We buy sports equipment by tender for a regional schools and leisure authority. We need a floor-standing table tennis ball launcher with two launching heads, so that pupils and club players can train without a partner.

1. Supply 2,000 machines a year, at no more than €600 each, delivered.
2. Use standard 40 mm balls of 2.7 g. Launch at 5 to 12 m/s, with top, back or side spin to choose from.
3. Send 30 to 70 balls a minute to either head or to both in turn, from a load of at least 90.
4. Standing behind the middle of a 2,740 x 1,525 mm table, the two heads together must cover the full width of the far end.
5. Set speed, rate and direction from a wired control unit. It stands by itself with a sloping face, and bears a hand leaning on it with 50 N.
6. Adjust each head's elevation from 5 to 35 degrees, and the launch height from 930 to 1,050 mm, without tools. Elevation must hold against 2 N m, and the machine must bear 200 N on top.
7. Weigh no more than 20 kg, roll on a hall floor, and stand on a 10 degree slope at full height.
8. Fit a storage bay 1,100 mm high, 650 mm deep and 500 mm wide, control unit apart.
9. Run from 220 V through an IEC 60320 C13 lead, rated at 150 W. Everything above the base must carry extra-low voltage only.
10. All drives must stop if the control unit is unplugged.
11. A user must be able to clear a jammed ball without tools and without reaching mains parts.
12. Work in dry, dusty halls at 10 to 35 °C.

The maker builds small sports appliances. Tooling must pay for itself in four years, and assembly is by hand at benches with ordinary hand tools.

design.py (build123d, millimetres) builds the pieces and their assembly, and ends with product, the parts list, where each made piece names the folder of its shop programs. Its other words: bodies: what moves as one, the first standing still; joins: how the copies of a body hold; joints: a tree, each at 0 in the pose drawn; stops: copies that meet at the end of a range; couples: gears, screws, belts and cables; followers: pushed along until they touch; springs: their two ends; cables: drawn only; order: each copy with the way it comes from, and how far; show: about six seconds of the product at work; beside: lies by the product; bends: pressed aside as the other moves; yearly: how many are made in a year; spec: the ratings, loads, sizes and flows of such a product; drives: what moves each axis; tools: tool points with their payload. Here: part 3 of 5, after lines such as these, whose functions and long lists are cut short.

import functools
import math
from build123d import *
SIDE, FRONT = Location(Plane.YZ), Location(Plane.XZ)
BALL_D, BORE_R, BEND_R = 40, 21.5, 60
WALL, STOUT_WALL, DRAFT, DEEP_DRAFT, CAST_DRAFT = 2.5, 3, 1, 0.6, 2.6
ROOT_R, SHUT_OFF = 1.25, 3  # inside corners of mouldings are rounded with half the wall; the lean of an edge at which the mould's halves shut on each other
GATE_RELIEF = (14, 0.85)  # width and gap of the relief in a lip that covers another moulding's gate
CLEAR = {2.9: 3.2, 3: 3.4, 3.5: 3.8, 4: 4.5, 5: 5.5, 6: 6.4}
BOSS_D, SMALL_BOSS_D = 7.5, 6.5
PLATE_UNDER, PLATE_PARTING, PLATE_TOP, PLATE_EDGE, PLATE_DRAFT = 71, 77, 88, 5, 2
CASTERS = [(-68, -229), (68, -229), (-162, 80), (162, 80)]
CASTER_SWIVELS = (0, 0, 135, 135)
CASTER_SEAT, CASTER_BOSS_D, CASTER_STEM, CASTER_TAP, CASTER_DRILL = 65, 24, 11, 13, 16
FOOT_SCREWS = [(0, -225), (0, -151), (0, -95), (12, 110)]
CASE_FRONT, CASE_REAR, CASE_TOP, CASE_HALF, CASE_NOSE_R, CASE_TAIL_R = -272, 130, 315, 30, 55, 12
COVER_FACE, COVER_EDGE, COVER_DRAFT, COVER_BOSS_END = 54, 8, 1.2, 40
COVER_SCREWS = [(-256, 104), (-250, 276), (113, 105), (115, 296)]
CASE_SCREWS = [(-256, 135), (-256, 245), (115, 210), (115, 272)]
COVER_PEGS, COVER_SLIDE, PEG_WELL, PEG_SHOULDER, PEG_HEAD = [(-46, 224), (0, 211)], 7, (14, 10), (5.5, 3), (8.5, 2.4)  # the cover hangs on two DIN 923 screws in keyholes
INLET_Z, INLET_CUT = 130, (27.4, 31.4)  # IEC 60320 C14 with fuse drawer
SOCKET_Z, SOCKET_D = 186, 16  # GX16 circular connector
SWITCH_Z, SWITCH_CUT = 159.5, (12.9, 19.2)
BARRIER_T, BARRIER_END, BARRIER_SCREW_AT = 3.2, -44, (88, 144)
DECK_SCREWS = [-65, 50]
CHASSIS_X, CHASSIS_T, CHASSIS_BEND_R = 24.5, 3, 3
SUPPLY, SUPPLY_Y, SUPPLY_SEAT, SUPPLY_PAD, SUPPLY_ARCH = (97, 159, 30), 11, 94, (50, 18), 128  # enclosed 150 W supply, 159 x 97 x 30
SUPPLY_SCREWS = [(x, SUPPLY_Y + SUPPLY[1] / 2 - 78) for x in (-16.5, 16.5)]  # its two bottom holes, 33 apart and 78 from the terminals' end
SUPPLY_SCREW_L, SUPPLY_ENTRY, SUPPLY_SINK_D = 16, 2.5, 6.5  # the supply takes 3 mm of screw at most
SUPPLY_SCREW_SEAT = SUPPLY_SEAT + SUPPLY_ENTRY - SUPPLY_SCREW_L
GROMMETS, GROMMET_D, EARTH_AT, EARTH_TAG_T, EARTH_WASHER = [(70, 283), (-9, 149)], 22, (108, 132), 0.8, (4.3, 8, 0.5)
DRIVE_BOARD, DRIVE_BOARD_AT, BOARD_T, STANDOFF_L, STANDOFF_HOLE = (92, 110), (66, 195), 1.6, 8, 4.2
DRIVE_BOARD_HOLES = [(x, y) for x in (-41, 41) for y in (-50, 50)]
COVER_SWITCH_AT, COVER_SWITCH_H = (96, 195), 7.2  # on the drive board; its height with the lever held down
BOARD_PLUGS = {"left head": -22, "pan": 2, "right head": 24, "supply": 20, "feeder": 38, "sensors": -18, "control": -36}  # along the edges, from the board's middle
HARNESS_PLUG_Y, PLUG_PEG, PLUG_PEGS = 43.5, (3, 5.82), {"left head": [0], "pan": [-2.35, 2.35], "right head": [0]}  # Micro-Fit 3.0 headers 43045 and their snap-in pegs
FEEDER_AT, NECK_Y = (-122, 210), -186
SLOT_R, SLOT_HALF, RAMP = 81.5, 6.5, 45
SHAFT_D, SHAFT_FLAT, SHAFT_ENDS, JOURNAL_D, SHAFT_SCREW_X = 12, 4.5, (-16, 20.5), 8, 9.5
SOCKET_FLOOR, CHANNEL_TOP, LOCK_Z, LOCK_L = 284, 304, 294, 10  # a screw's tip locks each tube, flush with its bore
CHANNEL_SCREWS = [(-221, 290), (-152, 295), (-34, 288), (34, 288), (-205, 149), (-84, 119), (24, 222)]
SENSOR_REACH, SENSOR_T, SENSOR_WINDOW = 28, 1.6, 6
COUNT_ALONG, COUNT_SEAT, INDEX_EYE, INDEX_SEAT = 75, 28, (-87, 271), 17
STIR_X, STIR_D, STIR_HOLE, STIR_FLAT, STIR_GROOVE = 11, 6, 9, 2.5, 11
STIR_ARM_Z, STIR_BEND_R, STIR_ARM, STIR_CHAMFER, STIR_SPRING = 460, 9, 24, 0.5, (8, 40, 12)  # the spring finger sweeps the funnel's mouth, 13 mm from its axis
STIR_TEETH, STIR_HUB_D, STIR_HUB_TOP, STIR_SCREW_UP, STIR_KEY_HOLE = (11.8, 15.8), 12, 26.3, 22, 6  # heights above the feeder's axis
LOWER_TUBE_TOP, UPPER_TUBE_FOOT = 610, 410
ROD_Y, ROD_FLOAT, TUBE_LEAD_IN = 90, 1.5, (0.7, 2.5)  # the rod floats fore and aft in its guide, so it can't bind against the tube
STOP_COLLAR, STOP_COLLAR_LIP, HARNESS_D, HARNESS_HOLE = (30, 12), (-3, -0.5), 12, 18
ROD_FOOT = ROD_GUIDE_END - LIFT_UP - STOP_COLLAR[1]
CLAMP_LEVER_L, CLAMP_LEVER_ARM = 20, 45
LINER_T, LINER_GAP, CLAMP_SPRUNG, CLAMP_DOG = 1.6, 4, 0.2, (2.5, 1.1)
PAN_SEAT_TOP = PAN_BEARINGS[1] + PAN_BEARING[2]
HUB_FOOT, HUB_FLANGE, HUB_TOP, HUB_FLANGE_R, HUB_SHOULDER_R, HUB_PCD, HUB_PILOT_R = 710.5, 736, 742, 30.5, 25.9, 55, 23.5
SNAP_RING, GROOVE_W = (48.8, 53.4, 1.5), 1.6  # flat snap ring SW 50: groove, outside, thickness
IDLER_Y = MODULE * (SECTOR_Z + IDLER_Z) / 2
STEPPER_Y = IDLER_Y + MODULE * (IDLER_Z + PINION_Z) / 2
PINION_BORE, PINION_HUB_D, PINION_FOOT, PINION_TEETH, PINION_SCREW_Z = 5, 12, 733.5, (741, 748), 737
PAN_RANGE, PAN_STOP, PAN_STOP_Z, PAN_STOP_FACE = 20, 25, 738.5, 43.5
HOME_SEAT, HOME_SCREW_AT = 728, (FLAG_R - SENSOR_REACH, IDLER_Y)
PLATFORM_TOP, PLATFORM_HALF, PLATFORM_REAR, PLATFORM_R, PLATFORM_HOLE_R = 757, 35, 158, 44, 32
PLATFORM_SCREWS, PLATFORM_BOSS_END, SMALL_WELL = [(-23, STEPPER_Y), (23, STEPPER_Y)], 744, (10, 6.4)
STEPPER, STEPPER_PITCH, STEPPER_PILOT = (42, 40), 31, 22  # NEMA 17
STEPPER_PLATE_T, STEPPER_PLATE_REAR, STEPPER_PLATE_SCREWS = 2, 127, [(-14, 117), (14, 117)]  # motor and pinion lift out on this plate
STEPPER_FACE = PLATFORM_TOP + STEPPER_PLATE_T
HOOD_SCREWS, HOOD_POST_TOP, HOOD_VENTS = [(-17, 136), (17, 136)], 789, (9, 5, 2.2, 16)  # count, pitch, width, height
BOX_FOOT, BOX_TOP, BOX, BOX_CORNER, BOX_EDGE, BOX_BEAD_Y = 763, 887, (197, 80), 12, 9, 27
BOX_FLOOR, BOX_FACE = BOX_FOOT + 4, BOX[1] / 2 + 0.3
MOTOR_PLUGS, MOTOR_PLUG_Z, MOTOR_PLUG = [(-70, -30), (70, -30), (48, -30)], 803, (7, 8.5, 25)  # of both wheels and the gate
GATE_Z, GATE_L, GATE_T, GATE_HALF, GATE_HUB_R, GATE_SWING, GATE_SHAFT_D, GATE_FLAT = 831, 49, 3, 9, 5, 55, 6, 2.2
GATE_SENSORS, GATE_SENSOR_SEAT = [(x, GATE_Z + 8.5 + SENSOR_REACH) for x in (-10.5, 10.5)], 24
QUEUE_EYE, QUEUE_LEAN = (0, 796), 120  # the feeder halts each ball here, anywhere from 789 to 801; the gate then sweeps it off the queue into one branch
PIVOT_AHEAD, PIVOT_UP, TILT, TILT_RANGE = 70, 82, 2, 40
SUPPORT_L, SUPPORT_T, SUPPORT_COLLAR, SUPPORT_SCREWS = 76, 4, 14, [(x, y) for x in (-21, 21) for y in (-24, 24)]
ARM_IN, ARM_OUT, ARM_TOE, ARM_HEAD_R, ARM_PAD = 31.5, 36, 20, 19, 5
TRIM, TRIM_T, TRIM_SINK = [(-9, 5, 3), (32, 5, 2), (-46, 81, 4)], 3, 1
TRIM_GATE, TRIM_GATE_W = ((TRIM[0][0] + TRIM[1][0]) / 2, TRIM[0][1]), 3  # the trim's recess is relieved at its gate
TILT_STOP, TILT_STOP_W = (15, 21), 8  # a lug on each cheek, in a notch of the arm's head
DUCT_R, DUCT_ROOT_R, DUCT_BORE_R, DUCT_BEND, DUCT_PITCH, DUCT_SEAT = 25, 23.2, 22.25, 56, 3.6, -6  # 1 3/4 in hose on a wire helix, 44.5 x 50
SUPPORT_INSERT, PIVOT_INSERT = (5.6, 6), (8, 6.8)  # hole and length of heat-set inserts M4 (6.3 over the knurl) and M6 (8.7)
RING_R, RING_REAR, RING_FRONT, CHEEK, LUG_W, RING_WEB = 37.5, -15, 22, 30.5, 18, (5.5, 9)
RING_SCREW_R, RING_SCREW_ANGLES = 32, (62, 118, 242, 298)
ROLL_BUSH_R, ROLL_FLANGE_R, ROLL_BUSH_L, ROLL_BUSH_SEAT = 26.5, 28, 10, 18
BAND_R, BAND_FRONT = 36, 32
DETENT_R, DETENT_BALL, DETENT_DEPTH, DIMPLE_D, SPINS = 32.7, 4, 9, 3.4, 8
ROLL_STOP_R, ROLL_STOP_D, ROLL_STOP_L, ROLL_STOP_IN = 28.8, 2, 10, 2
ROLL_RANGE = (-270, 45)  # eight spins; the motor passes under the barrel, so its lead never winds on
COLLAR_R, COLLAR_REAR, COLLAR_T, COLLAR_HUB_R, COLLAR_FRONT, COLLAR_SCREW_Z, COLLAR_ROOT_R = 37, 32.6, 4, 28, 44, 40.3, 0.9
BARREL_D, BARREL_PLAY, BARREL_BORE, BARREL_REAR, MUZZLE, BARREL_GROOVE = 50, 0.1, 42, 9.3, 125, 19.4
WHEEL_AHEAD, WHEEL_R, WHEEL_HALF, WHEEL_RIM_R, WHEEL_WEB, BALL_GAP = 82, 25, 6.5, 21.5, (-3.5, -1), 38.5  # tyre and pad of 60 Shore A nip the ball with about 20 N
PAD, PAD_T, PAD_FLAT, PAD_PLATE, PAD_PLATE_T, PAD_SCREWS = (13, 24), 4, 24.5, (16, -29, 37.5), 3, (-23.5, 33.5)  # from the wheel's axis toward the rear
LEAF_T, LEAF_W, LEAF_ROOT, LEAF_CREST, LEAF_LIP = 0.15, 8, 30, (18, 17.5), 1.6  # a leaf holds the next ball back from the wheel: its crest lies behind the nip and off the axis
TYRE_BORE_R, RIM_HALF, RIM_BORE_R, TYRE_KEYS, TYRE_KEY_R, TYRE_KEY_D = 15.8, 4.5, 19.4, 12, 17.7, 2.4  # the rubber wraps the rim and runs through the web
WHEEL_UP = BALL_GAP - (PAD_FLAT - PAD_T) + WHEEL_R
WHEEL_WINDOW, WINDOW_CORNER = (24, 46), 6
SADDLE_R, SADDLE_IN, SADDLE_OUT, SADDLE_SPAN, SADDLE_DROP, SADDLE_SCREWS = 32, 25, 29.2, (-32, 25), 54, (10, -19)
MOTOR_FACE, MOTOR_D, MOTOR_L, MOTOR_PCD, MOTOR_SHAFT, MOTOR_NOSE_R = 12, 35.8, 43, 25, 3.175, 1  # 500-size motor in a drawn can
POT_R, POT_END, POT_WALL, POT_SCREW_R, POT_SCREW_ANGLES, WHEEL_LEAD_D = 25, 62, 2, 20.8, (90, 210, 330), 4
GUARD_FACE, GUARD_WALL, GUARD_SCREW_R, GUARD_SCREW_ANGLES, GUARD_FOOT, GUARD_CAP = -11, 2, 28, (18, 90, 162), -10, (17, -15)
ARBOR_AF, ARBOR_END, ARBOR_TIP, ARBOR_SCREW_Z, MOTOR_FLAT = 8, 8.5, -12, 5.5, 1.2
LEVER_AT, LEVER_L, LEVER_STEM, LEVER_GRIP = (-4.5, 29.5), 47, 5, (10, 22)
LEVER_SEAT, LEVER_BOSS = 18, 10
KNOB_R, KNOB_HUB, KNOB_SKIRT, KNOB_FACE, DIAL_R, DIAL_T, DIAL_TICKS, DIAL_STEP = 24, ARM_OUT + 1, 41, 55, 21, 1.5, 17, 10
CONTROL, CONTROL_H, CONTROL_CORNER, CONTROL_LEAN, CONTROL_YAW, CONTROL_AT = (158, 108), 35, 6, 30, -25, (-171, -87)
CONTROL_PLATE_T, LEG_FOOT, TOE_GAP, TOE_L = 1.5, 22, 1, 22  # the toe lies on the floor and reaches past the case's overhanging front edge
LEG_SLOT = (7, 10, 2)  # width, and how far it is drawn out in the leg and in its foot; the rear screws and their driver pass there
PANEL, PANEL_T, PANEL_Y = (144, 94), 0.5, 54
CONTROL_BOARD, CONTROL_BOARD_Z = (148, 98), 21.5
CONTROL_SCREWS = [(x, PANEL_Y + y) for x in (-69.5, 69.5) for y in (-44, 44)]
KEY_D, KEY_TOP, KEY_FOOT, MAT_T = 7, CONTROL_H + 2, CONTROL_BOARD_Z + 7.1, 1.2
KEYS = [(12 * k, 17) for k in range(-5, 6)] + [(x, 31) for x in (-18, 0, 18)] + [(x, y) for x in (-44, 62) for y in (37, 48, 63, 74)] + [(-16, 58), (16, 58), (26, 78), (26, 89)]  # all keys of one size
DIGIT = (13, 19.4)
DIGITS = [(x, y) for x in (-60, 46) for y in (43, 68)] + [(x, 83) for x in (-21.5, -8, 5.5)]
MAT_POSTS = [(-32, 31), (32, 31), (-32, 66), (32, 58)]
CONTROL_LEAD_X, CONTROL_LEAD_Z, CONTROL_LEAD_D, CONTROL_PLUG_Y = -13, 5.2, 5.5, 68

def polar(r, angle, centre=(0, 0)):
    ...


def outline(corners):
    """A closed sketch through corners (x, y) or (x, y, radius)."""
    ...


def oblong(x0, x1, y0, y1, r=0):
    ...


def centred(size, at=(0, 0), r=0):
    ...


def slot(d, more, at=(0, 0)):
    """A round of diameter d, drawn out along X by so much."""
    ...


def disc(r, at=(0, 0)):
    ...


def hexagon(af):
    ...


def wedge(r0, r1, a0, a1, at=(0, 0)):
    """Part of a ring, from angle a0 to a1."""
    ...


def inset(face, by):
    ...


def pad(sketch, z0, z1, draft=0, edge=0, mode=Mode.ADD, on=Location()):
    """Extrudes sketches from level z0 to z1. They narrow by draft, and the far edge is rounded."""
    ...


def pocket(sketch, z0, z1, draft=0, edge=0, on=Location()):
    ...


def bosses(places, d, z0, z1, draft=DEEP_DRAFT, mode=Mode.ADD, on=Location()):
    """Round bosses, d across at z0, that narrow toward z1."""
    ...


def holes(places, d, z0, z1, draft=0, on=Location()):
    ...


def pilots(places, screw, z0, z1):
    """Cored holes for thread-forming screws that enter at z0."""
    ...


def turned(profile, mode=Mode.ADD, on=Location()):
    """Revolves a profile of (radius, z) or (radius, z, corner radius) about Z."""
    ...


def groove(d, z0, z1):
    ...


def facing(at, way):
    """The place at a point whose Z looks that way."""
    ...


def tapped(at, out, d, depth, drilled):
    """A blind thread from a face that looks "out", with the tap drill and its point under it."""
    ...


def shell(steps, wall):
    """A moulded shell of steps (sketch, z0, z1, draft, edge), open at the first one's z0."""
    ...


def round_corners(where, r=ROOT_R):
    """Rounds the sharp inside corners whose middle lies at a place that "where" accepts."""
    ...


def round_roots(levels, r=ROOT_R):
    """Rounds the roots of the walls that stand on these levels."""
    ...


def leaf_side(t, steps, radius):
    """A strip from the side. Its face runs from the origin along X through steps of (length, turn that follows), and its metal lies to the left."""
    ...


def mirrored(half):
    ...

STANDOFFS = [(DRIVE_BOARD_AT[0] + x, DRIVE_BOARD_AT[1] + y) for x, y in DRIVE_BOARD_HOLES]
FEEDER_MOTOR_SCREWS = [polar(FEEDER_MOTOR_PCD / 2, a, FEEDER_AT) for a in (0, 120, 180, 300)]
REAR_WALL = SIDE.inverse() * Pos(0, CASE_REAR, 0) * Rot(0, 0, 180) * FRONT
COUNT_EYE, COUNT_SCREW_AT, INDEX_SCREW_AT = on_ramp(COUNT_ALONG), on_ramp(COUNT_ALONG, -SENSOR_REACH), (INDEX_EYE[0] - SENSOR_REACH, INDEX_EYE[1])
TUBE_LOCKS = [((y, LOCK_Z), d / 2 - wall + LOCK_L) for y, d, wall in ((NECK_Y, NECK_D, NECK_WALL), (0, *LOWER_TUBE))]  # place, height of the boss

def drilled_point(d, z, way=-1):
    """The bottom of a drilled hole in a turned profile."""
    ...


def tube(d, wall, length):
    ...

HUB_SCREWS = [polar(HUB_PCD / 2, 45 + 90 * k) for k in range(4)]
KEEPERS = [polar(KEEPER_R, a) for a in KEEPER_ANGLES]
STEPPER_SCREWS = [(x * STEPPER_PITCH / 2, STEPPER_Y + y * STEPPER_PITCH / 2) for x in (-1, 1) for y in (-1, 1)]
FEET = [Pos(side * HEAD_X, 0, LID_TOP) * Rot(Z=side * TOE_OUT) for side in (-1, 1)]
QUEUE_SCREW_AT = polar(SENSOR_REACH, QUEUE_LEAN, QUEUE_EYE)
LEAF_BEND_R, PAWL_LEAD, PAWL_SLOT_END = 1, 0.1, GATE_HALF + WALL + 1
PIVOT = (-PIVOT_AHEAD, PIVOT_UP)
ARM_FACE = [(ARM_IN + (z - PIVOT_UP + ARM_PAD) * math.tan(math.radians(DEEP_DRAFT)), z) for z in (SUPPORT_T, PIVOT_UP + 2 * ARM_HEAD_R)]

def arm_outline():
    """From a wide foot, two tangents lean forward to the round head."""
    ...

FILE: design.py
def make_head_support():
    near, far = TILT_STOP[0] - 0.5, ARM_HEAD_R + 4
    with BuildSketch() as notch:
        add(wedge(near, far, 180 - TILT_RANGE, 180, PIVOT))
        add([oblong(near, far, -TILT_STOP_W / 2 - 0.06, TILT_STOP_W / 2 + 0.06).moved(Pos(*PIVOT) * Rot(Z=180 - tilt)) for tilt in (0, TILT_RANGE)])
    with BuildPart() as support:
        for side in (-1, 1):
            pad(arm_outline(), side * ARM_FACE[0][0], side * ARM_OUT, DRAFT, on=SIDE)
        pocket(outline(mirrored(ARM_FACE)), -2 * PIVOT_AHEAD, 2 * PIVOT_AHEAD, on=FRONT)
        pad(outline([(-ARM_IN, SUPPORT_L / 2), (-ARM_IN, -SUPPORT_L / 2, 10), (ARM_IN, -SUPPORT_L / 2, 10), (ARM_IN, SUPPORT_L / 2)]), 0, SUPPORT_T, DRAFT)
        bosses([(0, 0)], 2 * (DUCT_R + STOUT_WALL), 1, SUPPORT_COLLAR, DRAFT)
        bosses(SUPPORT_SCREWS, 2 * SUPPORT_INSERT[0], 1, 10, DRAFT)
        holes([(0, 0)], 2 * DUCT_R + 0.3, SUPPORT_COLLAR, SUPPORT_T, DEEP_DRAFT)
        holes([(0, 0)], 2 * BORE_R + 0.1, 0, SUPPORT_T, DRAFT)
        holes(SUPPORT_SCREWS, SUPPORT_INSERT[0], 0, SUPPORT_INSERT[1] + 1.5)
        holes([PIVOT], 6.2, -ARM_OUT, ARM_OUT, on=SIDE)
        for side in (-1, 1):
            pocket(notch.sketch, side * ARM_OUT, side * CHEEK, DEEP_DRAFT, on=SIDE)
            pocket([inset(outline(TRIM), -0.1), centred((TRIM_GATE_W + 2, 2 * GATE_RELIEF[1]), TRIM_GATE, 0.5)], side * ARM_OUT, side * (ARM_OUT - TRIM_SINK), on=SIDE)
    return support.part


def make_right_trim():
    with BuildPart() as trim:
        pad(outline(TRIM), 0, TRIM_T, DRAFT, 1.5)
    return trim.part


def make_left_trim():
    with BuildPart() as trim:
        add(mirror(make_right_trim(), Plane.XY, mode=Mode.PRIVATE))
    return trim.part


def make_duct():
    corner = Vector(0, 0, PIVOT_UP - PIVOT_AHEAD * math.tan(math.radians(TILT)))
    ahead = Vector(0, -math.cos(math.radians(TILT)), math.sin(math.radians(TILT)))
    with BuildLine() as way:
        FilletPolyline((0, 0, SUPPORT_T), corner, Vector(0, *PIVOT) + ahead * DUCT_SEAT, radius=DUCT_BEND)
    path = way.wire()
    folds = 2 * round(path.length / DUCT_PITCH)
    ring = lambda k, r: Wire.make_circle(r, Plane(path @ (k / folds), x_dir=(1, 0, 0), z_dir=path % (k / folds)))
    with BuildPart() as duct:
        for less, mode in ((0, Mode.ADD), (DUCT_ROOT_R - DUCT_BORE_R, Mode.SUBTRACT)):
            add(Solid.make_loft([ring(k, (DUCT_ROOT_R if k % 2 else DUCT_R) - less) for k in range(folds + 1)], ruled=True), mode=mode)
    return duct.part


RING_SCREWS = [polar(RING_SCREW_R, a) for a in RING_SCREW_ANGLES]
INSERT_DEPTH, ROLL_SEAT_D = PIVOT_INSERT[1] + 1, 2 * ROLL_BUSH_R + 0.06
CHEEK_HOLES = [((0, 0), PIVOT_INSERT[0], INSERT_DEPTH), *((polar(7.4, 45 + 90 * k), 3, 4.5) for k in range(4))]
RING_FLUTES = [(20, 51), (57, 87), (93, 123), (129, 160)]  # the ribs between them seat the duct and lead the ball


def make_tilt_housing(machined=True):
    seat = (ROLL_SEAT_D / 2, ROLL_SEAT_D / 2) if machined else (ROLL_SEAT_D / 2 - 0.3, ROLL_SEAT_D / 2 - 0.2)
    with BuildSketch() as cores:
        add([wedge(ROLL_FLANGE_R + 1.8, RING_R - 2.8, a + turn, b + turn) for a, b in ((25, 55), (69, 111), (125, 155)) for turn in (0, 180)])
        Rectangle(2 * (CHEEK - 1.8), 2 * RING_R, mode=Mode.INTERSECT)
    with BuildPart() as housing:
        pad(disc(RING_R), RING_FRONT, RING_WEB[0], DRAFT, 2)
        pad([disc(DUCT_R + 3.2), centred((2 * CHEEK + 4, LUG_W))], RING_WEB[0] + 2, RING_REAR, DRAFT)
        pocket([oblong(*sorted((side * CHEEK, side * 2 * CHEEK)), -RING_R, RING_R) for side in (-1, 1)], RING_REAR, RING_FRONT)
        turned([(0, RING_REAR), (DUCT_R + 0.8, RING_REAR), (DUCT_R + 0.25, RING_REAR + 1), (DUCT_R + 0.1, DUCT_SEAT), (DUCT_BORE_R + 0.1, DUCT_SEAT), (BORE_R, DUCT_SEAT + 2), (BORE_R - 0.15, RING_WEB[1]), (seat[0], RING_WEB[1]),
                (seat[1], ROLL_BUSH_SEAT), (ROLL_FLANGE_R + 0.2, ROLL_BUSH_SEAT), (ROLL_FLANGE_R + 0.3, RING_FRONT), (0, RING_FRONT)], Mode.SUBTRACT)
        pocket(cores.sketch, RING_FRONT, RING_WEB[1], DEEP_DRAFT)
        pocket([wedge(BALL_D / 2, DUCT_R - 0.2, a + turn, b + turn) for a, b in RING_FLUTES for turn in (0, 180)], DUCT_SEAT, RING_WEB[0], DEEP_DRAFT)
        pilots(RING_SCREWS, 2.9, RING_FRONT, RING_WEB[1])
        for side in (-1, 1):
            pad(oblong(-TILT_STOP_W / 2, TILT_STOP_W / 2, *TILT_STOP), side * CHEEK, side * (ARM_OUT - 0.5), DEEP_DRAFT, on=SIDE)
            for at, d, depth in CHEEK_HOLES:
                holes([at], d, side * CHEEK, side * (CHEEK - depth), on=SIDE)
    return housing.part


BUSH_PROFILE = [(ROLL_BUSH_R - 0.4, 1 - ROLL_BUSH_L), (ROLL_BUSH_R, 1.4 - ROLL_BUSH_L), (ROLL_BUSH_R, 0), (ROLL_FLANGE_R, 0), (ROLL_FLANGE_R, 1)]


def make_roll_bush():
    with BuildPart() as bush:
        turned(BUSH_PROFILE + [(BARREL_D / 2, 1), (BARREL_D / 2, 1 - ROLL_BUSH_L)])
    return bush.part


BAND_PROFILE = [(BAND_R - 0.4, BAND_FRONT), (BAND_R, BAND_FRONT - 0.4), (BAND_R, RING_FRONT)]
BAND_BORE_R, BAND_SINK, DETENT_HOLE = ROLL_BUSH_R + 0.02, (6, 3), DETENT_BALL + 0.1
ROLL_STOP_HOLE, ROLL_STOP_FOOT = ROLL_STOP_D + 0.1, COLLAR_REAR + ROLL_STOP_IN - ROLL_STOP_L


def make_roll_band():
    with BuildPart() as band:
        turned(BAND_PROFILE + [(BAND_BORE_R, RING_FRONT), (BAND_BORE_R, BAND_FRONT)])
        holes(RING_SCREWS, CLEAR[2.9], RING_FRONT, BAND_FRONT)
        holes(RING_SCREWS, BAND_SINK[0], BAND_FRONT, BAND_FRONT - BAND_SINK[1])
        holes([(0, DETENT_R)], DETENT_HOLE, BAND_FRONT, BAND_FRONT - DETENT_DEPTH)
        holes([(0, -ROLL_STOP_R)], ROLL_STOP_HOLE, BAND_FRONT, ROLL_STOP_FOOT)
    return band.part


DETENT_AT = COLLAR_REAR + DIMPLE_D / 2 - DETENT_BALL / 2 * math.sqrt(2)
DETENT_SPRING = dict(wire=0.6, outer=3.9, active_coils=6, free_length=9.3, fitted_length=7)


def make_detent_spring():
    return tube(DETENT_SPRING["outer"], DETENT_SPRING["wire"], DETENT_SPRING["fitted_length"])

def make_roll_collar(drilled=True):
    bore = BARREL_D / 2 + 0.15
    with BuildPart() as collar:
        turned([(bore + 0.12, COLLAR_REAR), (COLLAR_R, COLLAR_REAR), (COLLAR_R - 0.1, COLLAR_REAR + COLLAR_T, 1.5), (COLLAR_HUB_R + 0.1, COLLAR_REAR + COLLAR_T, COLLAR_ROOT_R), (COLLAR_HUB_R, COLLAR_FRONT), (bore, COLLAR_FRONT)])
        with PolarLocations(DETENT_R, SPINS), Locations((0, 0, COLLAR_REAR)):
            Cone(DIMPLE_D / 2, 0.2, DIMPLE_D / 2 - 0.2, align=(Align.CENTER, Align.CENTER, Align.MIN), mode=Mode.SUBTRACT)
        first, last = 270.3 - ROLL_RANGE[1], 269.7 - ROLL_RANGE[0]
        with BuildSketch(Plane.XY.offset(COLLAR_REAR)):
            add(wedge(ROLL_STOP_R - 1.15, ROLL_STOP_R + 1.15, first, last))
            with Locations(polar(ROLL_STOP_R, first), polar(ROLL_STOP_R, last)):
                Circle(1.15)
        extrude(amount=ROLL_STOP_IN + 0.3, mode=Mode.SUBTRACT)
        round_roots([COLLAR_REAR + ROLL_STOP_IN + 0.3], ROOT_R / 2)
        if drilled:
            holes([(0, COLLAR_SCREW_Z)], CLEAR[3], -COLLAR_R, COLLAR_R, on=FRONT)
    return collar.part


BARREL_R = (BARREL_D - BARREL_PLAY) / 2
BARREL_PROFILE = [(BARREL_R - 0.5, BARREL_REAR), (BARREL_R, BARREL_REAR + 0.5), (BARREL_R, MUZZLE - 0.5), (BARREL_R - 0.5, MUZZLE)]
BARREL_MOUTHS = [(BARREL_BORE / 2 + 0.5, MUZZLE), (BARREL_BORE / 2, MUZZLE - 0.5), (BARREL_BORE / 2, BARREL_REAR + 1), (BARREL_BORE / 2 + 1, BARREL_REAR)]
PAD_WINDOW_SPAN, PAD_CORNER = (-PAD[1] / 2 - 0.2, LEAF_ROOT - 1.5), 3.5
PAD_WINDOW, PAD_WINDOW_Y, PAD_FLAT_SPAN = (PAD[0] + 0.4, PAD_WINDOW_SPAN[1] - PAD_WINDOW_SPAN[0]), sum(PAD_WINDOW_SPAN) / 2, (PAD_PLATE[1] - 0.3, PAD_PLATE[2] + 0.3)


def make_barrel():
    top = Pos(0, 0, WHEEL_AHEAD) * Rot(X=-90)
    with BuildPart() as barrel:
        turned(BARREL_PROFILE + BARREL_MOUTHS)
        groove(SNAP_RING[0], BARREL_GROOVE, BARREL_GROOVE + GROOVE_W)
        pocket(centred(WHEEL_WINDOW, r=WINDOW_CORNER), 0, BARREL_D, on=top)
        pocket(centred(PAD_WINDOW, (0, PAD_WINDOW_Y), PAD_CORNER), 0, -BARREL_D, on=top)
        pocket(oblong(-BARREL_R, BARREL_R, *PAD_FLAT_SPAN), -PAD_FLAT, -BARREL_D, on=top)
        holes([(0, y) for y in PAD_SCREWS], 3, 0, -BARREL_D, on=top)
        holes([(0, COLLAR_SCREW_Z)], 3, -BARREL_D, BARREL_D, on=FRONT)
        holes([(0, WHEEL_AHEAD - x) for x in SADDLE_SCREWS], 4, 0, BARREL_D, on=SIDE)
    return barrel.part


def make_pad_plate():
    with BuildPart() as plate:
        with BuildSketch():
            add(oblong(-PAD_PLATE[0] / 2, PAD_PLATE[0] / 2, *PAD_PLATE[1:], 4))
            add(oblong(-LEAF_W / 2 - 0.3, LEAF_W / 2 + 0.3, LEAF_ROOT - 8, LEAF_ROOT + 0.1, 0.3), mode=Mode.SUBTRACT)
            with Locations(*((0, y) for y in PAD_SCREWS)):
                Circle(CLEAR[3] / 2, mode=Mode.SUBTRACT)
        extrude(amount=PAD_PLATE_T)
    return plate.part


LEAF_HEEL, LEAF_RISE = PAD_PLATE[2] - 0.5, (LEAF_ROOT - LEAF_CREST[0], PAD_FLAT + PAD_PLATE_T - LEAF_CREST[1])
LEAF_TURN = round(math.degrees(math.atan2(LEAF_RISE[1], LEAF_RISE[0])))
LEAF_STEPS = [(LEAF_HEEL - LEAF_ROOT, LEAF_TURN), (round(math.hypot(*LEAF_RISE)) - 1, -2 * LEAF_TURN), (LEAF_LIP, 0)]


def make_ball_leaf():
    with BuildPart() as leaf:
        pad(leaf_side(LEAF_T, LEAF_STEPS, LEAF_BEND_R), -LEAF_W / 2, LEAF_W / 2, on=FRONT)
        holes([(LEAF_HEEL - PAD_SCREWS[1], 0)], CLEAR[2.9], 0, LEAF_T)
    return leaf.part


def make_friction_pad():
    with BuildPart() as rubber:
        with BuildSketch():
            RectangleRounded(*PAD, PAD_CORNER)
        extrude(amount=PAD_T)
    return rubber.part


# Saddle, motor pot, guard and wheel are drawn round the wheel's axis: Z across the barrel, Y away from it, X to the rear.
POT_SCREWS, GUARD_SCREWS = [polar(POT_SCREW_R, a) for a in POT_SCREW_ANGLES], [polar(GUARD_SCREW_R, a) for a in GUARD_SCREW_ANGLES]
MOTOR_SCREWS, SADDLE_HOLES = [(side * MOTOR_PCD / 2, 0) for side in (-1, 1)], [(x, -WHEEL_UP) for x in SADDLE_SCREWS]
POT_BOSS_END, POT_TAP, POT_DRILL, LEVER_HOLE = 17, 8.2, 9.5, LEVER_STEM + 0.1


def make_saddle(drilled=True):
    with BuildSketch() as plan:
        Circle(SADDLE_R)
        add(outline([(SADDLE_SPAN[0], 0), (SADDLE_SPAN[0], -SADDLE_DROP, 3), (SADDLE_SPAN[1], -SADDLE_DROP, 3), (SADDLE_SPAN[1], 0)]))
    with BuildPart() as saddle:
        pad(plan.sketch, SADDLE_IN, SADDLE_OUT, DRAFT)
        pad(oblong(*SADDLE_SPAN, -SADDLE_DROP, SADDLE_DROP - 2 * WHEEL_UP, 3), SADDLE_IN, SADDLE_IN - 2.2, DRAFT)
        holes([(-WHEEL_UP, 0)], BARREL_D, -2 * SADDLE_R, 2 * SADDLE_R, on=SIDE * Pos(0, -BARREL_PLAY / 2, 0))
        bosses([(0, 0)], MOTOR_D + 5.6, SADDLE_IN + 1, MOTOR_FACE - WALL)
        round_corners(lambda at: abs(at.Z - SADDLE_IN) < 1e-4 and math.hypot(at.X, at.Y) < GUARD_SCREW_R, MOTOR_NOSE_R)
        bosses(POT_SCREWS, SMALL_BOSS_D + 0.5, SADDLE_IN + 1, POT_BOSS_END)
        pad(oblong(LEVER_AT[0] - LEVER_BOSS / 2, LEVER_AT[0] + LEVER_BOSS / 2, -SADDLE_DROP + 0.1, LEVER_SEAT + WALL - SADDLE_DROP, 1), SADDLE_OUT - 1, LEVER_AT[1] + LEVER_BOSS / 2, DRAFT)
        pad([wedge(POT_R - POT_WALL - 1.6, POT_R - POT_WALL - 0.1, a + 45, a + 75) for a in POT_SCREW_ANGLES], SADDLE_OUT - 1, SADDLE_OUT + 1.5)
        pocket(disc(MOTOR_D / 2 + 0.4), SADDLE_OUT, MOTOR_FACE, DRAFT, MOTOR_NOSE_R)
        holes([(0, 0)], 13.1, MOTOR_FACE, MOTOR_FACE - WALL)
        holes(MOTOR_SCREWS, CLEAR[3], MOTOR_FACE, MOTOR_FACE - WALL)
        holes(SADDLE_HOLES, CLEAR[4], SADDLE_OUT, SADDLE_IN - 3)
        holes(GUARD_SCREWS, CLEAR[2.9], SADDLE_OUT, SADDLE_IN)
        holes([LEVER_AT], LEVER_HOLE, SADDLE_DROP, SADDLE_DROP - LEVER_SEAT, on=FRONT)
        if drilled:
            for at in POT_SCREWS:
                tapped((*at, SADDLE_OUT), (0, 0, 1), 3, POT_TAP, POT_DRILL)
    return saddle.part


def lead_notch(x, rim, d):
    """A round-topped notch for a cable in the rim of a shell."""
    return outline([(x - d / 2 - 0.5, rim - 1), (x + d / 2 + 0.5, rim - 1), (x + d / 2 + 0.1, rim + d + 1, d / 2), (x - d / 2 - 0.1, rim + d + 1, d / 2)])


def make_motor_pot():
    with BuildPart() as pot:
        shell([(disc(POT_R), SADDLE_OUT, POT_END, DEEP_DRAFT, 1.5)], POT_WALL)
        holes(POT_SCREWS, CLEAR[2.9], POT_END, POT_END - POT_WALL - 1)
        holes([(0, 0)] + [polar(10, a) for a in (0, 90, 180, 270)], 3, POT_END, POT_END - POT_WALL)
        pocket(lead_notch(0, SADDLE_OUT, WHEEL_LEAD_D), POT_R - 2 * POT_WALL, POT_R + 1, on=SIDE)
    return pot.part


def make_guard():
    with BuildPart() as guard:
        pad(disc(SADDLE_R), SADDLE_IN, GUARD_FACE, DEEP_DRAFT)
        holes([(0, 0)], 2 * (SADDLE_R - GUARD_WALL), SADDLE_IN, GUARD_FACE + GUARD_WALL, DEEP_DRAFT)
        pad(disc(GUARD_CAP[0] / 2), GUARD_FACE, GUARD_CAP[1], 3, 1.5)
        holes([(0, 0)], GUARD_CAP[0] - 2 * GUARD_WALL, GUARD_FACE + GUARD_WALL, GUARD_CAP[1] + GUARD_WALL, 3)
        round_roots([GUARD_FACE + GUARD_WALL, GUARD_FACE, GUARD_CAP[1] + GUARD_WALL], GUARD_WALL / 2)
        split(bisect_by=Plane((0, GUARD_FOOT, GUARD_FACE), z_dir=(0, 1, math.tan(math.radians(SHUT_OFF)))))  # the open side leans
        holes(GUARD_SCREWS, CLEAR[2.9], GUARD_FACE, GUARD_FACE + 2 * GUARD_WALL)
    return guard.part


WHEEL_RIM = [(RIM_BORE_R - 0.1, WHEEL_WEB[0]), (RIM_BORE_R, -RIM_HALF), (WHEEL_RIM_R - 0.15, -RIM_HALF), (WHEEL_RIM_R, 0), (WHEEL_RIM_R - 0.15, RIM_HALF), (RIM_BORE_R, RIM_HALF), (RIM_BORE_R - 0.2, WHEEL_WEB[1])]


def make_wheel():
    outer, inner = WHEEL_WEB
    with BuildPart() as wheel:
        turned([(2.55, outer), *WHEEL_RIM, (7.1, inner), (7, inner + 4), (2.55, inner + 4)])
        pocket(hexagon(ARBOR_AF + 0.15), inner + 4, inner, DEEP_DRAFT)
        holes([polar(TYRE_KEY_R, k * 360 / TYRE_KEYS) for k in range(TYRE_KEYS)], TYRE_KEY_D, outer, inner)
    return wheel.part


def make_tyre():
    with BuildPart() as tyre:
        turned([(TYRE_BORE_R, sum(WHEEL_WEB) / 2), (TYRE_BORE_R + 0.3, -WHEEL_HALF), (WHEEL_R, -WHEEL_HALF, 1), (WHEEL_R, WHEEL_HALF, 1), (TYRE_BORE_R + 0.5, WHEEL_HALF)])
        add(make_wheel(), mode=Mode.SUBTRACT)
    return tyre.part


ARBOR_BORE, ARBOR_BORE_FOOT, ARBOR_THREAD_END = MOTOR_SHAFT, 0, WHEEL_WEB[1] - 1.5
ARBOR_PROFILE = [(2, ARBOR_TIP), (2.5, ARBOR_TIP + 0.5), (2.5, WHEEL_WEB[1])]


def make_arbor():
    with BuildPart() as arbor:
        pad(hexagon(ARBOR_AF), WHEEL_WEB[1], ARBOR_END)
        turned([(0, ARBOR_TIP), *ARBOR_PROFILE, (0, WHEEL_WEB[1])])
        turned([(0, ARBOR_END), (ARBOR_BORE / 2, ARBOR_END), *drilled_point(ARBOR_BORE, ARBOR_BORE_FOOT)], Mode.SUBTRACT)
        holes([(0, 0)], 3, 0, ARBOR_AF, on=facing((0, 0, ARBOR_SCREW_Z), (0, 1, 0)))
    return arbor.part


LEVER_END, GRIP_CROWN = LEVER_L - 3, LEVER_L - 4.5
LEVER_PROFILE = [(LEVER_STEM / 2 - 0.5, -LEVER_SEAT), (LEVER_STEM / 2, 0.5 - LEVER_SEAT), (LEVER_STEM / 2, LEVER_END - 0.5), (LEVER_STEM / 2 - 0.5, LEVER_END)]


def make_lever():
    with BuildPart() as lever:
        turned([(0, -LEVER_SEAT), *LEVER_PROFILE, (0, LEVER_END)])
    return lever.part


def make_lever_grip():
    r, start, bore = LEVER_GRIP[0] / 2, LEVER_L - LEVER_GRIP[1], LEVER_STEM / 2 + 0.02
    with BuildPart() as grip:
        turned([(bore + 0.2, start), (r - 1.2, start), (r - 0.2, start + 11, 20), (r, GRIP_CROWN), (r - 0.1, LEVER_L, 4), (0, LEVER_L), (0, LEVER_END), (bore, LEVER_END)])
    return grip.part


KNOB_BOLT_SEAT = KNOB_HUB + 4


def make_knob():
    face = KNOB_FACE - DIAL_T
    with BuildPart() as knob:
        turned([(3.1, KNOB_HUB), (8, KNOB_HUB), (8.3, face - WALL, ROOT_R), (KNOB_R - 2.9, face - WALL, ROOT_R), (KNOB_R - WALL, KNOB_SKIRT), (KNOB_R, KNOB_SKIRT), (KNOB_R - 0.25, KNOB_FACE, 1),
                (DIAL_R + 0.1, KNOB_FACE), (DIAL_R + 0.05, face), (3.1, face)])
        pocket(hexagon(9.94 + 2 * (face - KNOB_BOLT_SEAT) * math.tan(math.radians(DEEP_DRAFT))), face, KNOB_BOLT_SEAT, DEEP_DRAFT)  # grips the head of an M6 bolt, 10 across flats
    return knob.part


DIAL_MARKS = [(90 + (k - DIAL_TICKS // 2) * DIAL_STEP, DIAL_R - (6 if k % 2 == 0 else 4), DIAL_R - 1.5) for k in range(DIAL_TICKS)]


def make_dial():
    with BuildPart() as dial:
        with BuildSketch():
            Circle(DIAL_R)
        extrude(amount=DIAL_T)
        pocket([oblong(r0, r1, -0.15, 0.15).moved(Rot(Z=angle)) for angle, r0, r1 in DIAL_MARKS], DIAL_T, DIAL_T - 0.3)
    return dial.part


# ---------------------------------------------------------------- control box
WINDOWS = [centred((DIGIT[0] - 2, DIGIT[1] - 3), at, 1) for at in DIGITS[:4]] + [centred((DIGITS[-1][0] - DIGITS[4][0] + DIGIT[0] - 2, DIGIT[1] - 3), DIGITS[5], 1)]
CONTROL_UNDER, CONTROL_BOARD_TOP = CONTROL_H - WALL, CONTROL_BOARD_Z + BOARD_T


def control_plan():
    return oblong(-CONTROL[0] / 2, CONTROL[0] / 2, 0, CONTROL[1], CONTROL_CORNER)


def make_control_case():
    with BuildPart() as case:
        shell([(control_plan(), CONTROL_PLATE_T, CONTROL_H, DRAFT, 2.8)], WALL)
        bosses(CONTROL_SCREWS, SMALL_BOSS_D, CONTROL_UNDER + 1, CONTROL_BOARD_TOP)
        pilots(CONTROL_SCREWS, 2.9, CONTROL_BOARD_TOP, CONTROL_UNDER + 0.5)
        holes(KEYS, KEY_D + 0.6, CONTROL_H, CONTROL_UNDER)
        pocket(WINDOWS, CONTROL_H, CONTROL_UNDER)
        pocket(lead_notch(CONTROL_LEAD_X, CONTROL_PLATE_T, CONTROL_LEAD_D), 5 - CONTROL[1], -1 - CONTROL[1], on=FRONT)
    return case.part


def make_overlay():
    with BuildPart() as overlay:
        with BuildSketch():
            add(centred(PANEL, (0, PANEL_Y), 3))
            add(WINDOWS, mode=Mode.SUBTRACT)
            with Locations(*KEYS):
                Circle(KEY_D / 2 + 0.3, mode=Mode.SUBTRACT)
        extrude(amount=PANEL_T)
    return overlay.part


def make_keypad():
    under = CONTROL_UNDER - MAT_T
    with BuildPart() as keypad:
        with BuildSketch(Plane.XY.offset(under)):
            add(centred((PANEL[0] - 4, PANEL[1] - 10), (0, PANEL_Y), 3))
            add(WINDOWS + [disc(5.5, at) for at in CONTROL_SCREWS], mode=Mode.SUBTRACT)
        extrude(amount=MAT_T)
        pad([disc(KEY_D / 2, at) for at in KEYS], CONTROL_UNDER, KEY_TOP, 2, 1)
        bosses(KEYS, 4, under, KEY_FOOT, 2)
        bosses(MAT_POSTS, 4.5, under, CONTROL_BOARD_TOP, 2)
    return keypad.part


LEG_BEND_R, LEG_TURN = 2, 90 + CONTROL_LEAN
LEG_ROOT = CONTROL[1] + 3
CONTROL_RISE = TOE_GAP * math.sin(math.radians(CONTROL_LEAN)) + (LEG_BEND_R + CONTROL_PLATE_T) * (1 - math.cos(math.radians(CONTROL_LEAN)))  # the toe's bend lifts the case so far
LEG_L = CONTROL_RISE + LEG_ROOT * math.sin(math.radians(CONTROL_LEAN)) - LEG_BEND_R * math.cos(math.radians(CONTROL_LEAN)) - LEG_BEND_R - CONTROL_PLATE_T


def make_control_base():
    inner, outer, knee = LEG_BEND_R, LEG_BEND_R + CONTROL_PLATE_T, (LEG_ROOT, -LEG_BEND_R)
    leg, toe = (SIDE * Pos(*at) * Rot(Z=-CONTROL_LEAN) for at in (knee, (-TOE_GAP, outer)))
    half = CONTROL[0] / 2
    with BuildPart() as base:
        with BuildSketch():
            add(oblong(-half, half, -TOE_GAP, LEG_ROOT))
            with Locations(*CONTROL_SCREWS):
                Circle(CLEAR[2.9] / 2, mode=Mode.SUBTRACT)
        extrude(amount=CONTROL_PLATE_T)
        pad([wedge(inner, outer, 0, LEG_TURN), oblong(inner, outer, -LEG_L, 0), wedge(inner, outer, 180, 270, (inner + outer, -LEG_L)),
             oblong(inner + outer, inner + LEG_FOOT, -LEG_L - outer, -LEG_L - inner)], -half, half, on=leg)
        pad([wedge(inner, outer, 270, 270 + CONTROL_LEAN), oblong(-TOE_L, 0, -outer, -inner)], -half, half, on=toe)
        (x, y), (d, in_leg, in_foot), middle = CONTROL_SCREWS[-1], LEG_SLOT, (inner + outer) / 2
        rise, run = math.sin(math.radians(CONTROL_LEAN)), math.cos(math.radians(CONTROL_LEAN))
        down, back = (y - LEG_ROOT - middle * run) / rise, (y - LEG_ROOT + (LEG_L + middle) * rise) / run  # where the screws' axes meet leg and foot
        pocket([slot(d, in_leg, (down, side * x)) for side in (-1, 1)], inner - 1, outer + 1, on=leg * SIDE)
        pocket([slot(d, in_foot, (back, side * x)) for side in (-1, 1)], LEG_L + inner - 1, LEG_L + outer + 1, on=leg * FRONT)
    return base.part


CONTROL_BOARD_HOLES = [(x, y - PANEL_Y) for x, y in CONTROL_SCREWS]


def bare_board(size, screws):
    with BuildPart() as board:
        with BuildSketch():
            Rectangle(*size)
            with Locations(*screws):
                Circle(1.6, mode=Mode.SUBTRACT)
        extrude(amount=BOARD_T)
    return board.part


def make_control_board():
    return bare_board(CONTROL_BOARD, CONTROL_BOARD_HOLES)


def make_drive_board():
    with BuildPart() as board:
        add(bare_board(DRIVE_BOARD, DRIVE_BOARD_HOLES))
        holes([(BOARD_PLUGS[name] + x, HARNESS_PLUG_Y + PLUG_PEG[1]) for name, pegs in PLUG_PEGS.items() for x in pegs], PLUG_PEG[0], 0, BOARD_T)
    return board.part


# ---------------------------------------------------------------- bought parts, to their catalogue sizes
HEADS = {"ISO7045": {3: (5.6, 2.4), 4: (8, 3.1), 5: (9.5, 3.7)}, "TAPPING": {2.9: (5.5, 2.4), 3.5: (6.6, 2.9)}, "ISO7380": {5: (9.5, 2.75), 6: (10.5, 3.3)}, "ISO4762": {3: (5.5, 3), 5: (8.5, 5)}}


@functools.cache
def make_screw(name):
    """A screw by its standard's name; the shank points to -z."""
    kind, size = name.split()
    d, length = (float(v) for v in size.lstrip("M").split("x"))
    tip = [(0, -length), (0.1 * d, -length), (d / 2, 0.8 * d - length)] if kind == "TAPPING" else [(0, -length), (0.39 * d, -length), (d / 2, 0.11 * d - length)]
    with BuildPart() as screw:
        if kind in HEADS:
            r, h = HEADS[kind][d][0] / 2, HEADS[kind][d][1]
            crown = {"ISO4762": [(r, h)], "ISO7380": [(r, 0.15 * h), (0.8 * r, 0.6 * h), (0.42 * r, h)]}.get(kind, [(r, 0.5 * h), (0.6 * r, h)])
            turned(tip + [(d / 2, 0), (r, 0), *crown, (0, h)])
            pocket(hexagon(0.62 * d) if kind in ("ISO4762", "ISO7380") else [centred((0.9 * d, 0.2 * d)), centred((0.2 * d, 0.9 * d))], h, 0.4 * h)
        else:
            turned(tip + [(d / 2, 0), (0, 0)])
            pad(hexagon(10), 0, 4) if kind == "ISO4017" else pocket(hexagon(d / 2), 0, -0.4 * d)
    return screw.part


def ring(bore, outside, z0, z1):
    with BuildPart() as piece:
        turned([(bore / 2, z0), (outside / 2, z0), (outside / 2, z1), (bore / 2, z1)])
    return piece.part


def make_nut(d, af, h):
    with BuildPart() as nut:
        pad(hexagon(af), 0, h)
        holes([(0, 0)], d, 0, h)
    return nut.part


def make_lock_nut(d, af, h, overall):
    with BuildPart() as nut:
        add(make_nut(d, af, h))
        turned([(d / 2, h), (0.47 * af, h), (0.4 * af, overall), (d / 2, overall)])
    return nut.part


def make_snap_ring():
    with BuildPart() as clip:
        pad(wedge(SNAP_RING[0] / 2, SNAP_RING[1] / 2, 5, 355), 0, SNAP_RING[2])
    return clip.part


def make_pin(d, length):
    with BuildPart() as pin:
        turned([(0, 0), (0.4 * d, 0), (d / 2, 0.1 * d), (d / 2, length - 0.1 * d), (0.4 * d, length), (0, length)])
    return pin.part


def make_ball(d, wall=0):
    with BuildPart() as ball:
        Sphere(d / 2)
        if wall:
            Sphere(d / 2 - wall, mode=Mode.SUBTRACT)
    return ball.part


TERMINALS = {"L": -38, "N": -28.5, "PE": -19, "-": 33, "+": 42.5}
TERMINAL_Y, TERMINAL_Z = SUPPLY[1] / 2 - 7, 16


def make_supply():
    with BuildPart() as supply:
        pad(centred(SUPPLY[:2]), 0, SUPPLY[2])
        pocket(oblong(-SUPPLY[0], SUPPLY[0], TERMINAL_Y - 7, SUPPLY[1]), TERMINAL_Z - 2, SUPPLY[2])
        bosses([(x, TERMINAL_Y) for x in TERMINALS.values()], 7, TERMINAL_Z - 2, TERMINAL_Z, 0)
        pocket([centred((76, 3), (0, y)) for y in range(-68, 60, 8)], SUPPLY[2], SUPPLY[2] - 1)
        holes([(x, y - SUPPLY_Y) for x, y in SUPPLY_SCREWS], 3, 0, 4)
    return supply.part


def make_motor(steps, pilot, shaft_d, screws, deep, nose=0):
    """A can motor or gearmotor on its mounting face: steps of (diameter, length), a pilot, tapped M3 holes and two tags."""
    with BuildPart() as motor:
        z = 0
        for d, length in steps:
            pad(disc(d / 2), z, z := z + length, edge=0.8)
        if nose:
            fillet(motor.edges().group_by(Axis.Z)[0], nose)
        bosses([(0, 0)], pilot[0], 0, -pilot[1], 0)
        pad([centred((0.6, 3), (side * (steps[-1][0] / 2 - 4), 0)) for side in (-1, 1)], z, z + 3)
        holes([(0, 0)], shaft_d + 0.06, -pilot[1], 12.1)
        holes(screws, 3, 0, deep)
    return motor.part


def make_motor_shaft(d, length, flat=None, flat_l=0):
    with BuildPart() as shaft:
        turned([(0, -length), (d / 2 - 0.3, -length), (d / 2, 0.3 - length), (d / 2, 12), (0, 12)])
        if flat:
            pocket(oblong(flat, d, -d, d), -length, flat_l - length)
    return shaft.part


def make_stepper():
    half, cut = STEPPER[0] / 2, 4
    with BuildPart() as stepper:
        pad(outline([p for x, y in ((1, -1), (1, 1), (-1, 1), (-1, -1)) for p in [(x * (half - cut), y * half), (x * half, y * (half - cut))][::-x * y]]), 0, STEPPER[1])
        bosses([(0, 0)], STEPPER_PILOT, 0, -2, 0)
        pad(centred((5, 14), (half + 2.5, 0)), STEPPER[1] - 10, STEPPER[1] - 2)  # socket for a JST PH plug, which enters from below
        holes([(0, 0)], 5.06, -2, 12.1)
        holes([(x, y - STEPPER_Y) for x, y in STEPPER_SCREWS], 3, 0, 5.5)
    return stepper.part


def make_sensor():
    with BuildPart() as sensor:
        pad(oblong(-5, SENSOR_REACH + 3.5, -7, 7, 1), -SENSOR_T / 2, SENSOR_T / 2)
        pad(centred((6, 10), (SENSOR_REACH, 0)), 0, SENSOR_T / 2 + 3)
        pad(oblong(-11, -4.5, -5, 5), -2.3, 2.3)
        holes([(0, 0)], CLEAR[2.9], -SENSOR_T, SENSOR_T)
    return sensor.part


INLET_TAGS = {"L": (7, -3), "N": (-7, -3), "PE": (0, 8)}


def make_inlet():
    w, h = INLET_CUT[0] - 0.2, INLET_CUT[1] - 0.2
    with BuildPart() as inlet:
        pad(centred((w + 4, h + 4), r=2), 0, 2.5)
        pad(centred((w, h)), 0, -18)
        pad(centred((10, h + 1.2)), -STOUT_WALL - 0.15, -STOUT_WALL - 4, 8)
        pocket(outline([(-12, -5), (12, -5), (12, 6), (6.5, 12), (-6.5, 12), (-12, 6)]), 2.5, -14)
        pocket(centred((20, 6), (0, -11)), 2.5, 1.5)
        pad([centred((2, 4), at) for at in ((7, 1), (-7, 1), (0, 5))], -14, -1)
        pad([centred((0.8, 6.3), at) for at in INLET_TAGS.values()], -18, -25)
    return inlet.part


SWITCH_TAGS = {"L in": (3.4, -4), "L out": (3.4, 4), "N in": (-3.4, -4), "N out": (-3.4, 4)}


def make_switch():
    w, h = SWITCH_CUT[0] - 0.2, SWITCH_CUT[1] - 0.2
    with BuildPart() as switch:
        pad(centred((15, 21)), 0, 2)
        pad(centred((w, h)), 0, -13)
        pad(centred((7, h + 1.2)), -STOUT_WALL - 0.15, -STOUT_WALL - 4, 8)
        pad([centred((4.8, 0.8), at) for at in SWITCH_TAGS.values()], -13, -20)
        pad(outline([(-8.3, 2), (8.3, 2), (8.3, 5), (-8.3, 3)]), -5, 5, on=SIDE)
    return switch.part


PLUG_END = 36


def make_control_socket():
    with BuildPart() as socket:
        turned([(0, -14), (5, -14), (5, -9), (SOCKET_D / 2, -9), (SOCKET_D / 2, 0), (9.5, 0), (9.5, 2), (SOCKET_D / 2, 2), (SOCKET_D / 2, 8), (6.2, 8), (6.2, 1), (0, 1)])
    return socket.part


def make_control_plug():
    with BuildPart() as plug:
        turned([(0, 1.5), (6.1, 1.5), (6.1, 8), (SOCKET_D / 2, 8), (SOCKET_D / 2, 3), (9.2, 3), (9.2, 12), (7, 12), (7, 24), (5.5, 28), (5.5, PLUG_END), (0, PLUG_END)])
    return plug.part


def make_grommet(hole, bore, wall, lip=1.2, rim=1.5):
    """A push-in grommet: a flange before the wall, and a tapered barb behind it."""
    r, edge = hole / 2, rim / 2
    with BuildPart() as grommet:
        turned([(bore / 2, -rim, edge), (r + lip, -rim, edge), (r + lip, 0), (r, 0), (r, wall), (r + lip / 2, wall), (r - 0.3, wall + rim), (bore / 2, wall + rim, edge)])
    return grommet.part


def make_peg():
    (d, shoulder), (head_d, head_h) = PEG_SHOULDER, PEG_HEAD
    with BuildPart() as peg:
        turned([(0, -5), (1.6, -5), (2, -4.6), (2, 0), (d / 2, 0), (d / 2, shoulder), (head_d / 2, shoulder), (head_d / 2, shoulder + head_h, 0.6), (0, shoulder + head_h)])
        pocket(centred((1, 2 * head_d)), shoulder + head_h, shoulder + head_h / 2)
    return peg.part


def make_dog_screw():
    """The shoulder of its dog lies on z = 0."""
    d, length = CLAMP_DOG
    with BuildPart() as screw:
        turned([(0, -length), (d / 2, -length), (d / 2, 0), (2, 0), (2, 5 - length), (0, 5 - length)])
        pocket(hexagon(2), 5 - length, 3.5 - length)
    return screw.part


def make_motor_plug():
    with BuildPart() as plug:
        pad(centred(MOTOR_PLUG[:2], r=0.5), 0, MOTOR_PLUG[2])
        pad(centred((2.5, 3.5), (MOTOR_PLUG[0] / 2 + 1, 0)), 7, 17)
    return plug.part


def make_cable_tie(d):
    with BuildPart() as tie:
        pad([disc(d / 2 + 0.9), oblong(-2.2, 2.2, 0, d / 2 + 4.5)], 0, 2.5)
        holes([(0, 0)], d, 0, 2.5)
    return tie.part


def make_earth_tag():
    with BuildPart() as tag:
        pad([disc(4), oblong(-14, 0, -2, 2)], 0, EARTH_TAG_T)
        holes([(0, 0)], 4.3, 0, EARTH_TAG_T)
    return tag.part


def make_thumb_screw(length):
    with BuildPart() as screw:
        turned([(0, -length), (1.6, -length), (2, 0.4 - length), (2, 0), (5, 0), (5, 3), (9, 3), (9, 9, 1.5), (0, 9)])
        holes([polar(9.6, 20 * k) for k in range(18)], 2, 2, 10)
    return screw.part


def make_clamp_lever():
    """Drawn from its seat; the arm points to the side, clear of the lowered pan unit."""
    with BuildPart() as lever:
        turned([(0, -CLAMP_LEVER_L), (2, -CLAMP_LEVER_L), (2.5, 0.5 - CLAMP_LEVER_L), (2.5, 0), (4.5, 0), (4.5, 4), (6.5, 4), (6.5, 22, 2), (0, 22)])
        pad(oblong(-CLAMP_LEVER_ARM, 0, -4, 4, 3.5), 12, 20)
    return lever.part


def make_cover_switch():
    """Drawn as the motor cover's rib holds its lever down."""
    with BuildPart() as switch:
        pad(centred((12.8, 5.8)), 0, 6.5)
        pad(centred((13, 3.6), (1, 0)), 6, COVER_SWITCH_H)
    return switch.part


def make_pillar():
    length = BOX_TOP - BOX_FLOOR
    with BuildPart() as pillar:
        pad(hexagon(7), 0, length)
        bosses([(0, 0)], 4, length, length + 8, 0)
        holes([(0, 0)], 4, 0, 10)
    return pillar.part


def make_stirrer():
    d, length, _ = STIR_SPRING
    with BuildPart() as spring:
        turned([(STIR_D / 2 - 0.045, 0), *((d / 2 - 0.4 * (k % 2), k) for k in range(length + 1)), (STIR_D / 2 - 0.045, length)])
    return spring.part


# ---------------------------------------------------------------- places
HERE = Location()
STEMS = [Pos(*at, CASTER_SEAT) * Rot(Z=swivel) for at, swivel in zip(CASTERS, CASTER_SWIVELS)]
AXLE = SIDE * Pos(*FEEDER_AT)
REAR = SIDE * REAR_WALL
STIR = Pos(STIR_X, *FEEDER_AT)
CLAMP = Pos(Z=LOWER_TUBE_TOP)
GATE = FRONT * Pos(0, GATE_Z) * Rot(Z=-GATE_SWING)
BARRELS = [foot * Pos(0, *PIVOT) * Rot(X=-TILT) * FRONT for foot in FEET]
WHEELS = [barrel * Pos(0, WHEEL_UP, WHEEL_AHEAD) * Rot(Y=90) for barrel in BARRELS]
CHEEKS = [barrel * Rot(Y=90 * side) for barrel in BARRELS for side in (-1, 1)]
KNOBS, PIVOTS = [CHEEKS[0], CHEEKS[3]], [CHEEKS[1], CHEEKS[2]]
LEVERS = [wheel * facing((LEVER_AT[0], -SADDLE_DROP, LEVER_AT[1]), (0, -1, 0)) for wheel in WHEELS]
PADS = [barrel * Pos(0, -PAD_FLAT, WHEEL_AHEAD) * Rot(X=-90) for barrel in BARRELS]
DESK = Pos(*CONTROL_AT, CONTROL_RISE) * Rot(Z=CONTROL_YAW) * Rot(X=CONTROL_LEAN)
OVER = Rot(X=180)
SENSORS = [SIDE * Pos(*COUNT_SCREW_AT, -COUNT_SEAT - SENSOR_T / 2) * Rot(Z=RAMP - 90), SIDE * Pos(*INDEX_SCREW_AT, -INDEX_SEAT - SENSOR_T / 2), Pos(*HOME_SCREW_AT, HOME_SEAT + SENSOR_T / 2),
           *(FRONT * Pos(*at, GATE_SENSOR_SEAT + SENSOR_T / 2) * Rot(Z=-90) for at in GATE_SENSORS), FRONT * Pos(*QUEUE_SCREW_AT, -COUNT_SEAT - SENSOR_T / 2) * Rot(Z=QUEUE_LEAN - 180)]
EARTH_X = CHASSIS_X - EARTH_WASHER[2] - EARTH_TAG_T
DRIVE_BOARD_X = CHASSIS_X + STANDOFF_L
BALL_SAG, SHOT = (BALL_D - BARREL_BORE) / 2, 400


def seats(frames, places, z, way=1):
    """Screws whose heads lie on level z of each frame, on the side that way says."""
    return [frame * Pos(*at, z) * (HERE if way > 0 else OVER) for frame in (frames if isinstance(frames, list) else [frames]) for at in places]


def spot(frame, *at):
    return [round(v, 3) for v in (frame * Pos(*at)).position]


def way(frame, *along):
    return [round(b - a, 5) for a, b in zip(frame.position, (frame * Pos(*along)).position)]


SCREWS = {
    "Chassis screw": ("ISO7045 M5x12", seats(HERE, FOOT_SCREWS, PLATE_TOP + CHASSIS_T)),
    "Supply screw": (f"ISO7045 M3x{SUPPLY_SCREW_L}", seats(HERE, SUPPLY_SCREWS, SUPPLY_SCREW_SEAT, -1)),
    "Barrier screw": ("ISO7045 M4x6", seats(SIDE, [BARRIER_SCREW_AT], CHASSIS_X - WALL, -1)),
    "Agitator set screw": ("ISO4026 M3x3", [STIR * facing((STIR_FLAT + 3, 0, STIR_SCREW_UP), (1, 0, 0))]),
    "Earth screw": ("ISO7045 M4x6", seats(SIDE, [EARTH_AT], EARTH_X, -1)),
    "Feeder motor screw": ("ISO7045 M3x6", seats(SIDE, FEEDER_MOTOR_SCREWS, CHASSIS_X, -1)),
    "Shaft set screw": ("ISO4026 M4x3", [AXLE * facing((-5.5, 0, SHAFT_SCREW_X), (-1, 0, 0))]),

    "Channel screw": ("ISO7045 M4x30", seats(SIDE, CHANNEL_SCREWS, -WALL, -1)),
    "Sensor screw": ("TAPPING 2.9x9.5", seats(SENSORS[:2], [(0, 0)], -SENSOR_T / 2, -1) + seats(SENSORS[2:5], [(0, 0)], SENSOR_T / 2) + seats(SENSORS[5], [(0, 0)], -SENSOR_T / 2, -1)),
    "Drive board screw": ("ISO7045 M3x6", seats(SIDE, STANDOFFS, DRIVE_BOARD_X + BOARD_T)),
    "Case screw": ("ISO7045 M4x6", seats(SIDE, CASE_SCREWS, CHASSIS_X - WALL, -1)),
    "Deck screw": ("ISO7045 M4x10", seats(HERE, [(0, y) for y in DECK_SCREWS], CASE_TOP + WALL)),
    "Badge cover screw": ("TAPPING 3.5x13", seats(SIDE, COVER_SCREWS, WALL - COVER_BOSS_END)),
    "Tube lock screw": (f"ISO7045 M4x{LOCK_L}", [SIDE * Pos(*at, -height) * OVER for at, height in TUBE_LOCKS]),
    "Stop collar screw": ("ISO4026 M4x4", [facing((-STOP_COLLAR[0] / 2, ROD_Y, ROD_FOOT + STOP_COLLAR[1] / 2), (-1, 0, 0))]),
    "Keeper screw": ("TAPPING 2.9x9.5", seats(HERE, KEEPERS, PAN_SEAT_TOP + 0.5)),
    "Pan stop screw": ("ISO7380 M5x10", seats(FRONT, [(0, PAN_STOP_Z)], PAN_STOP_FACE)),
    "Stepper screw": ("ISO7045 M3x6", seats(HERE, STEPPER_SCREWS, PLATFORM_TOP, -1)),
    "Stepper plate screw": ("TAPPING 2.9x9.5", seats(HERE, STEPPER_PLATE_SCREWS, STEPPER_FACE)),
    "Pinion set screw": ("ISO4026 M3x3", [facing((5, STEPPER_Y, PINION_SCREW_Z), (1, 0, 0))]),
    "Idler screw": ("TAPPING 3.5x13", seats(HERE, [(0, IDLER_Y)], HUB_TOP - 1.2, -1)),
    "Hood screw": ("TAPPING 2.9x9.5", seats(HERE, HOOD_SCREWS, HOOD_POST_TOP - WALL, -1)),
    "Platform screw": ("TAPPING 2.9x9.5", seats(HERE, PLATFORM_SCREWS, PLATFORM_BOSS_END - WALL, -1)),
    "Hub screw": ("ISO4762 M3x30", seats(HERE, HUB_SCREWS, BOX_FLOOR)),
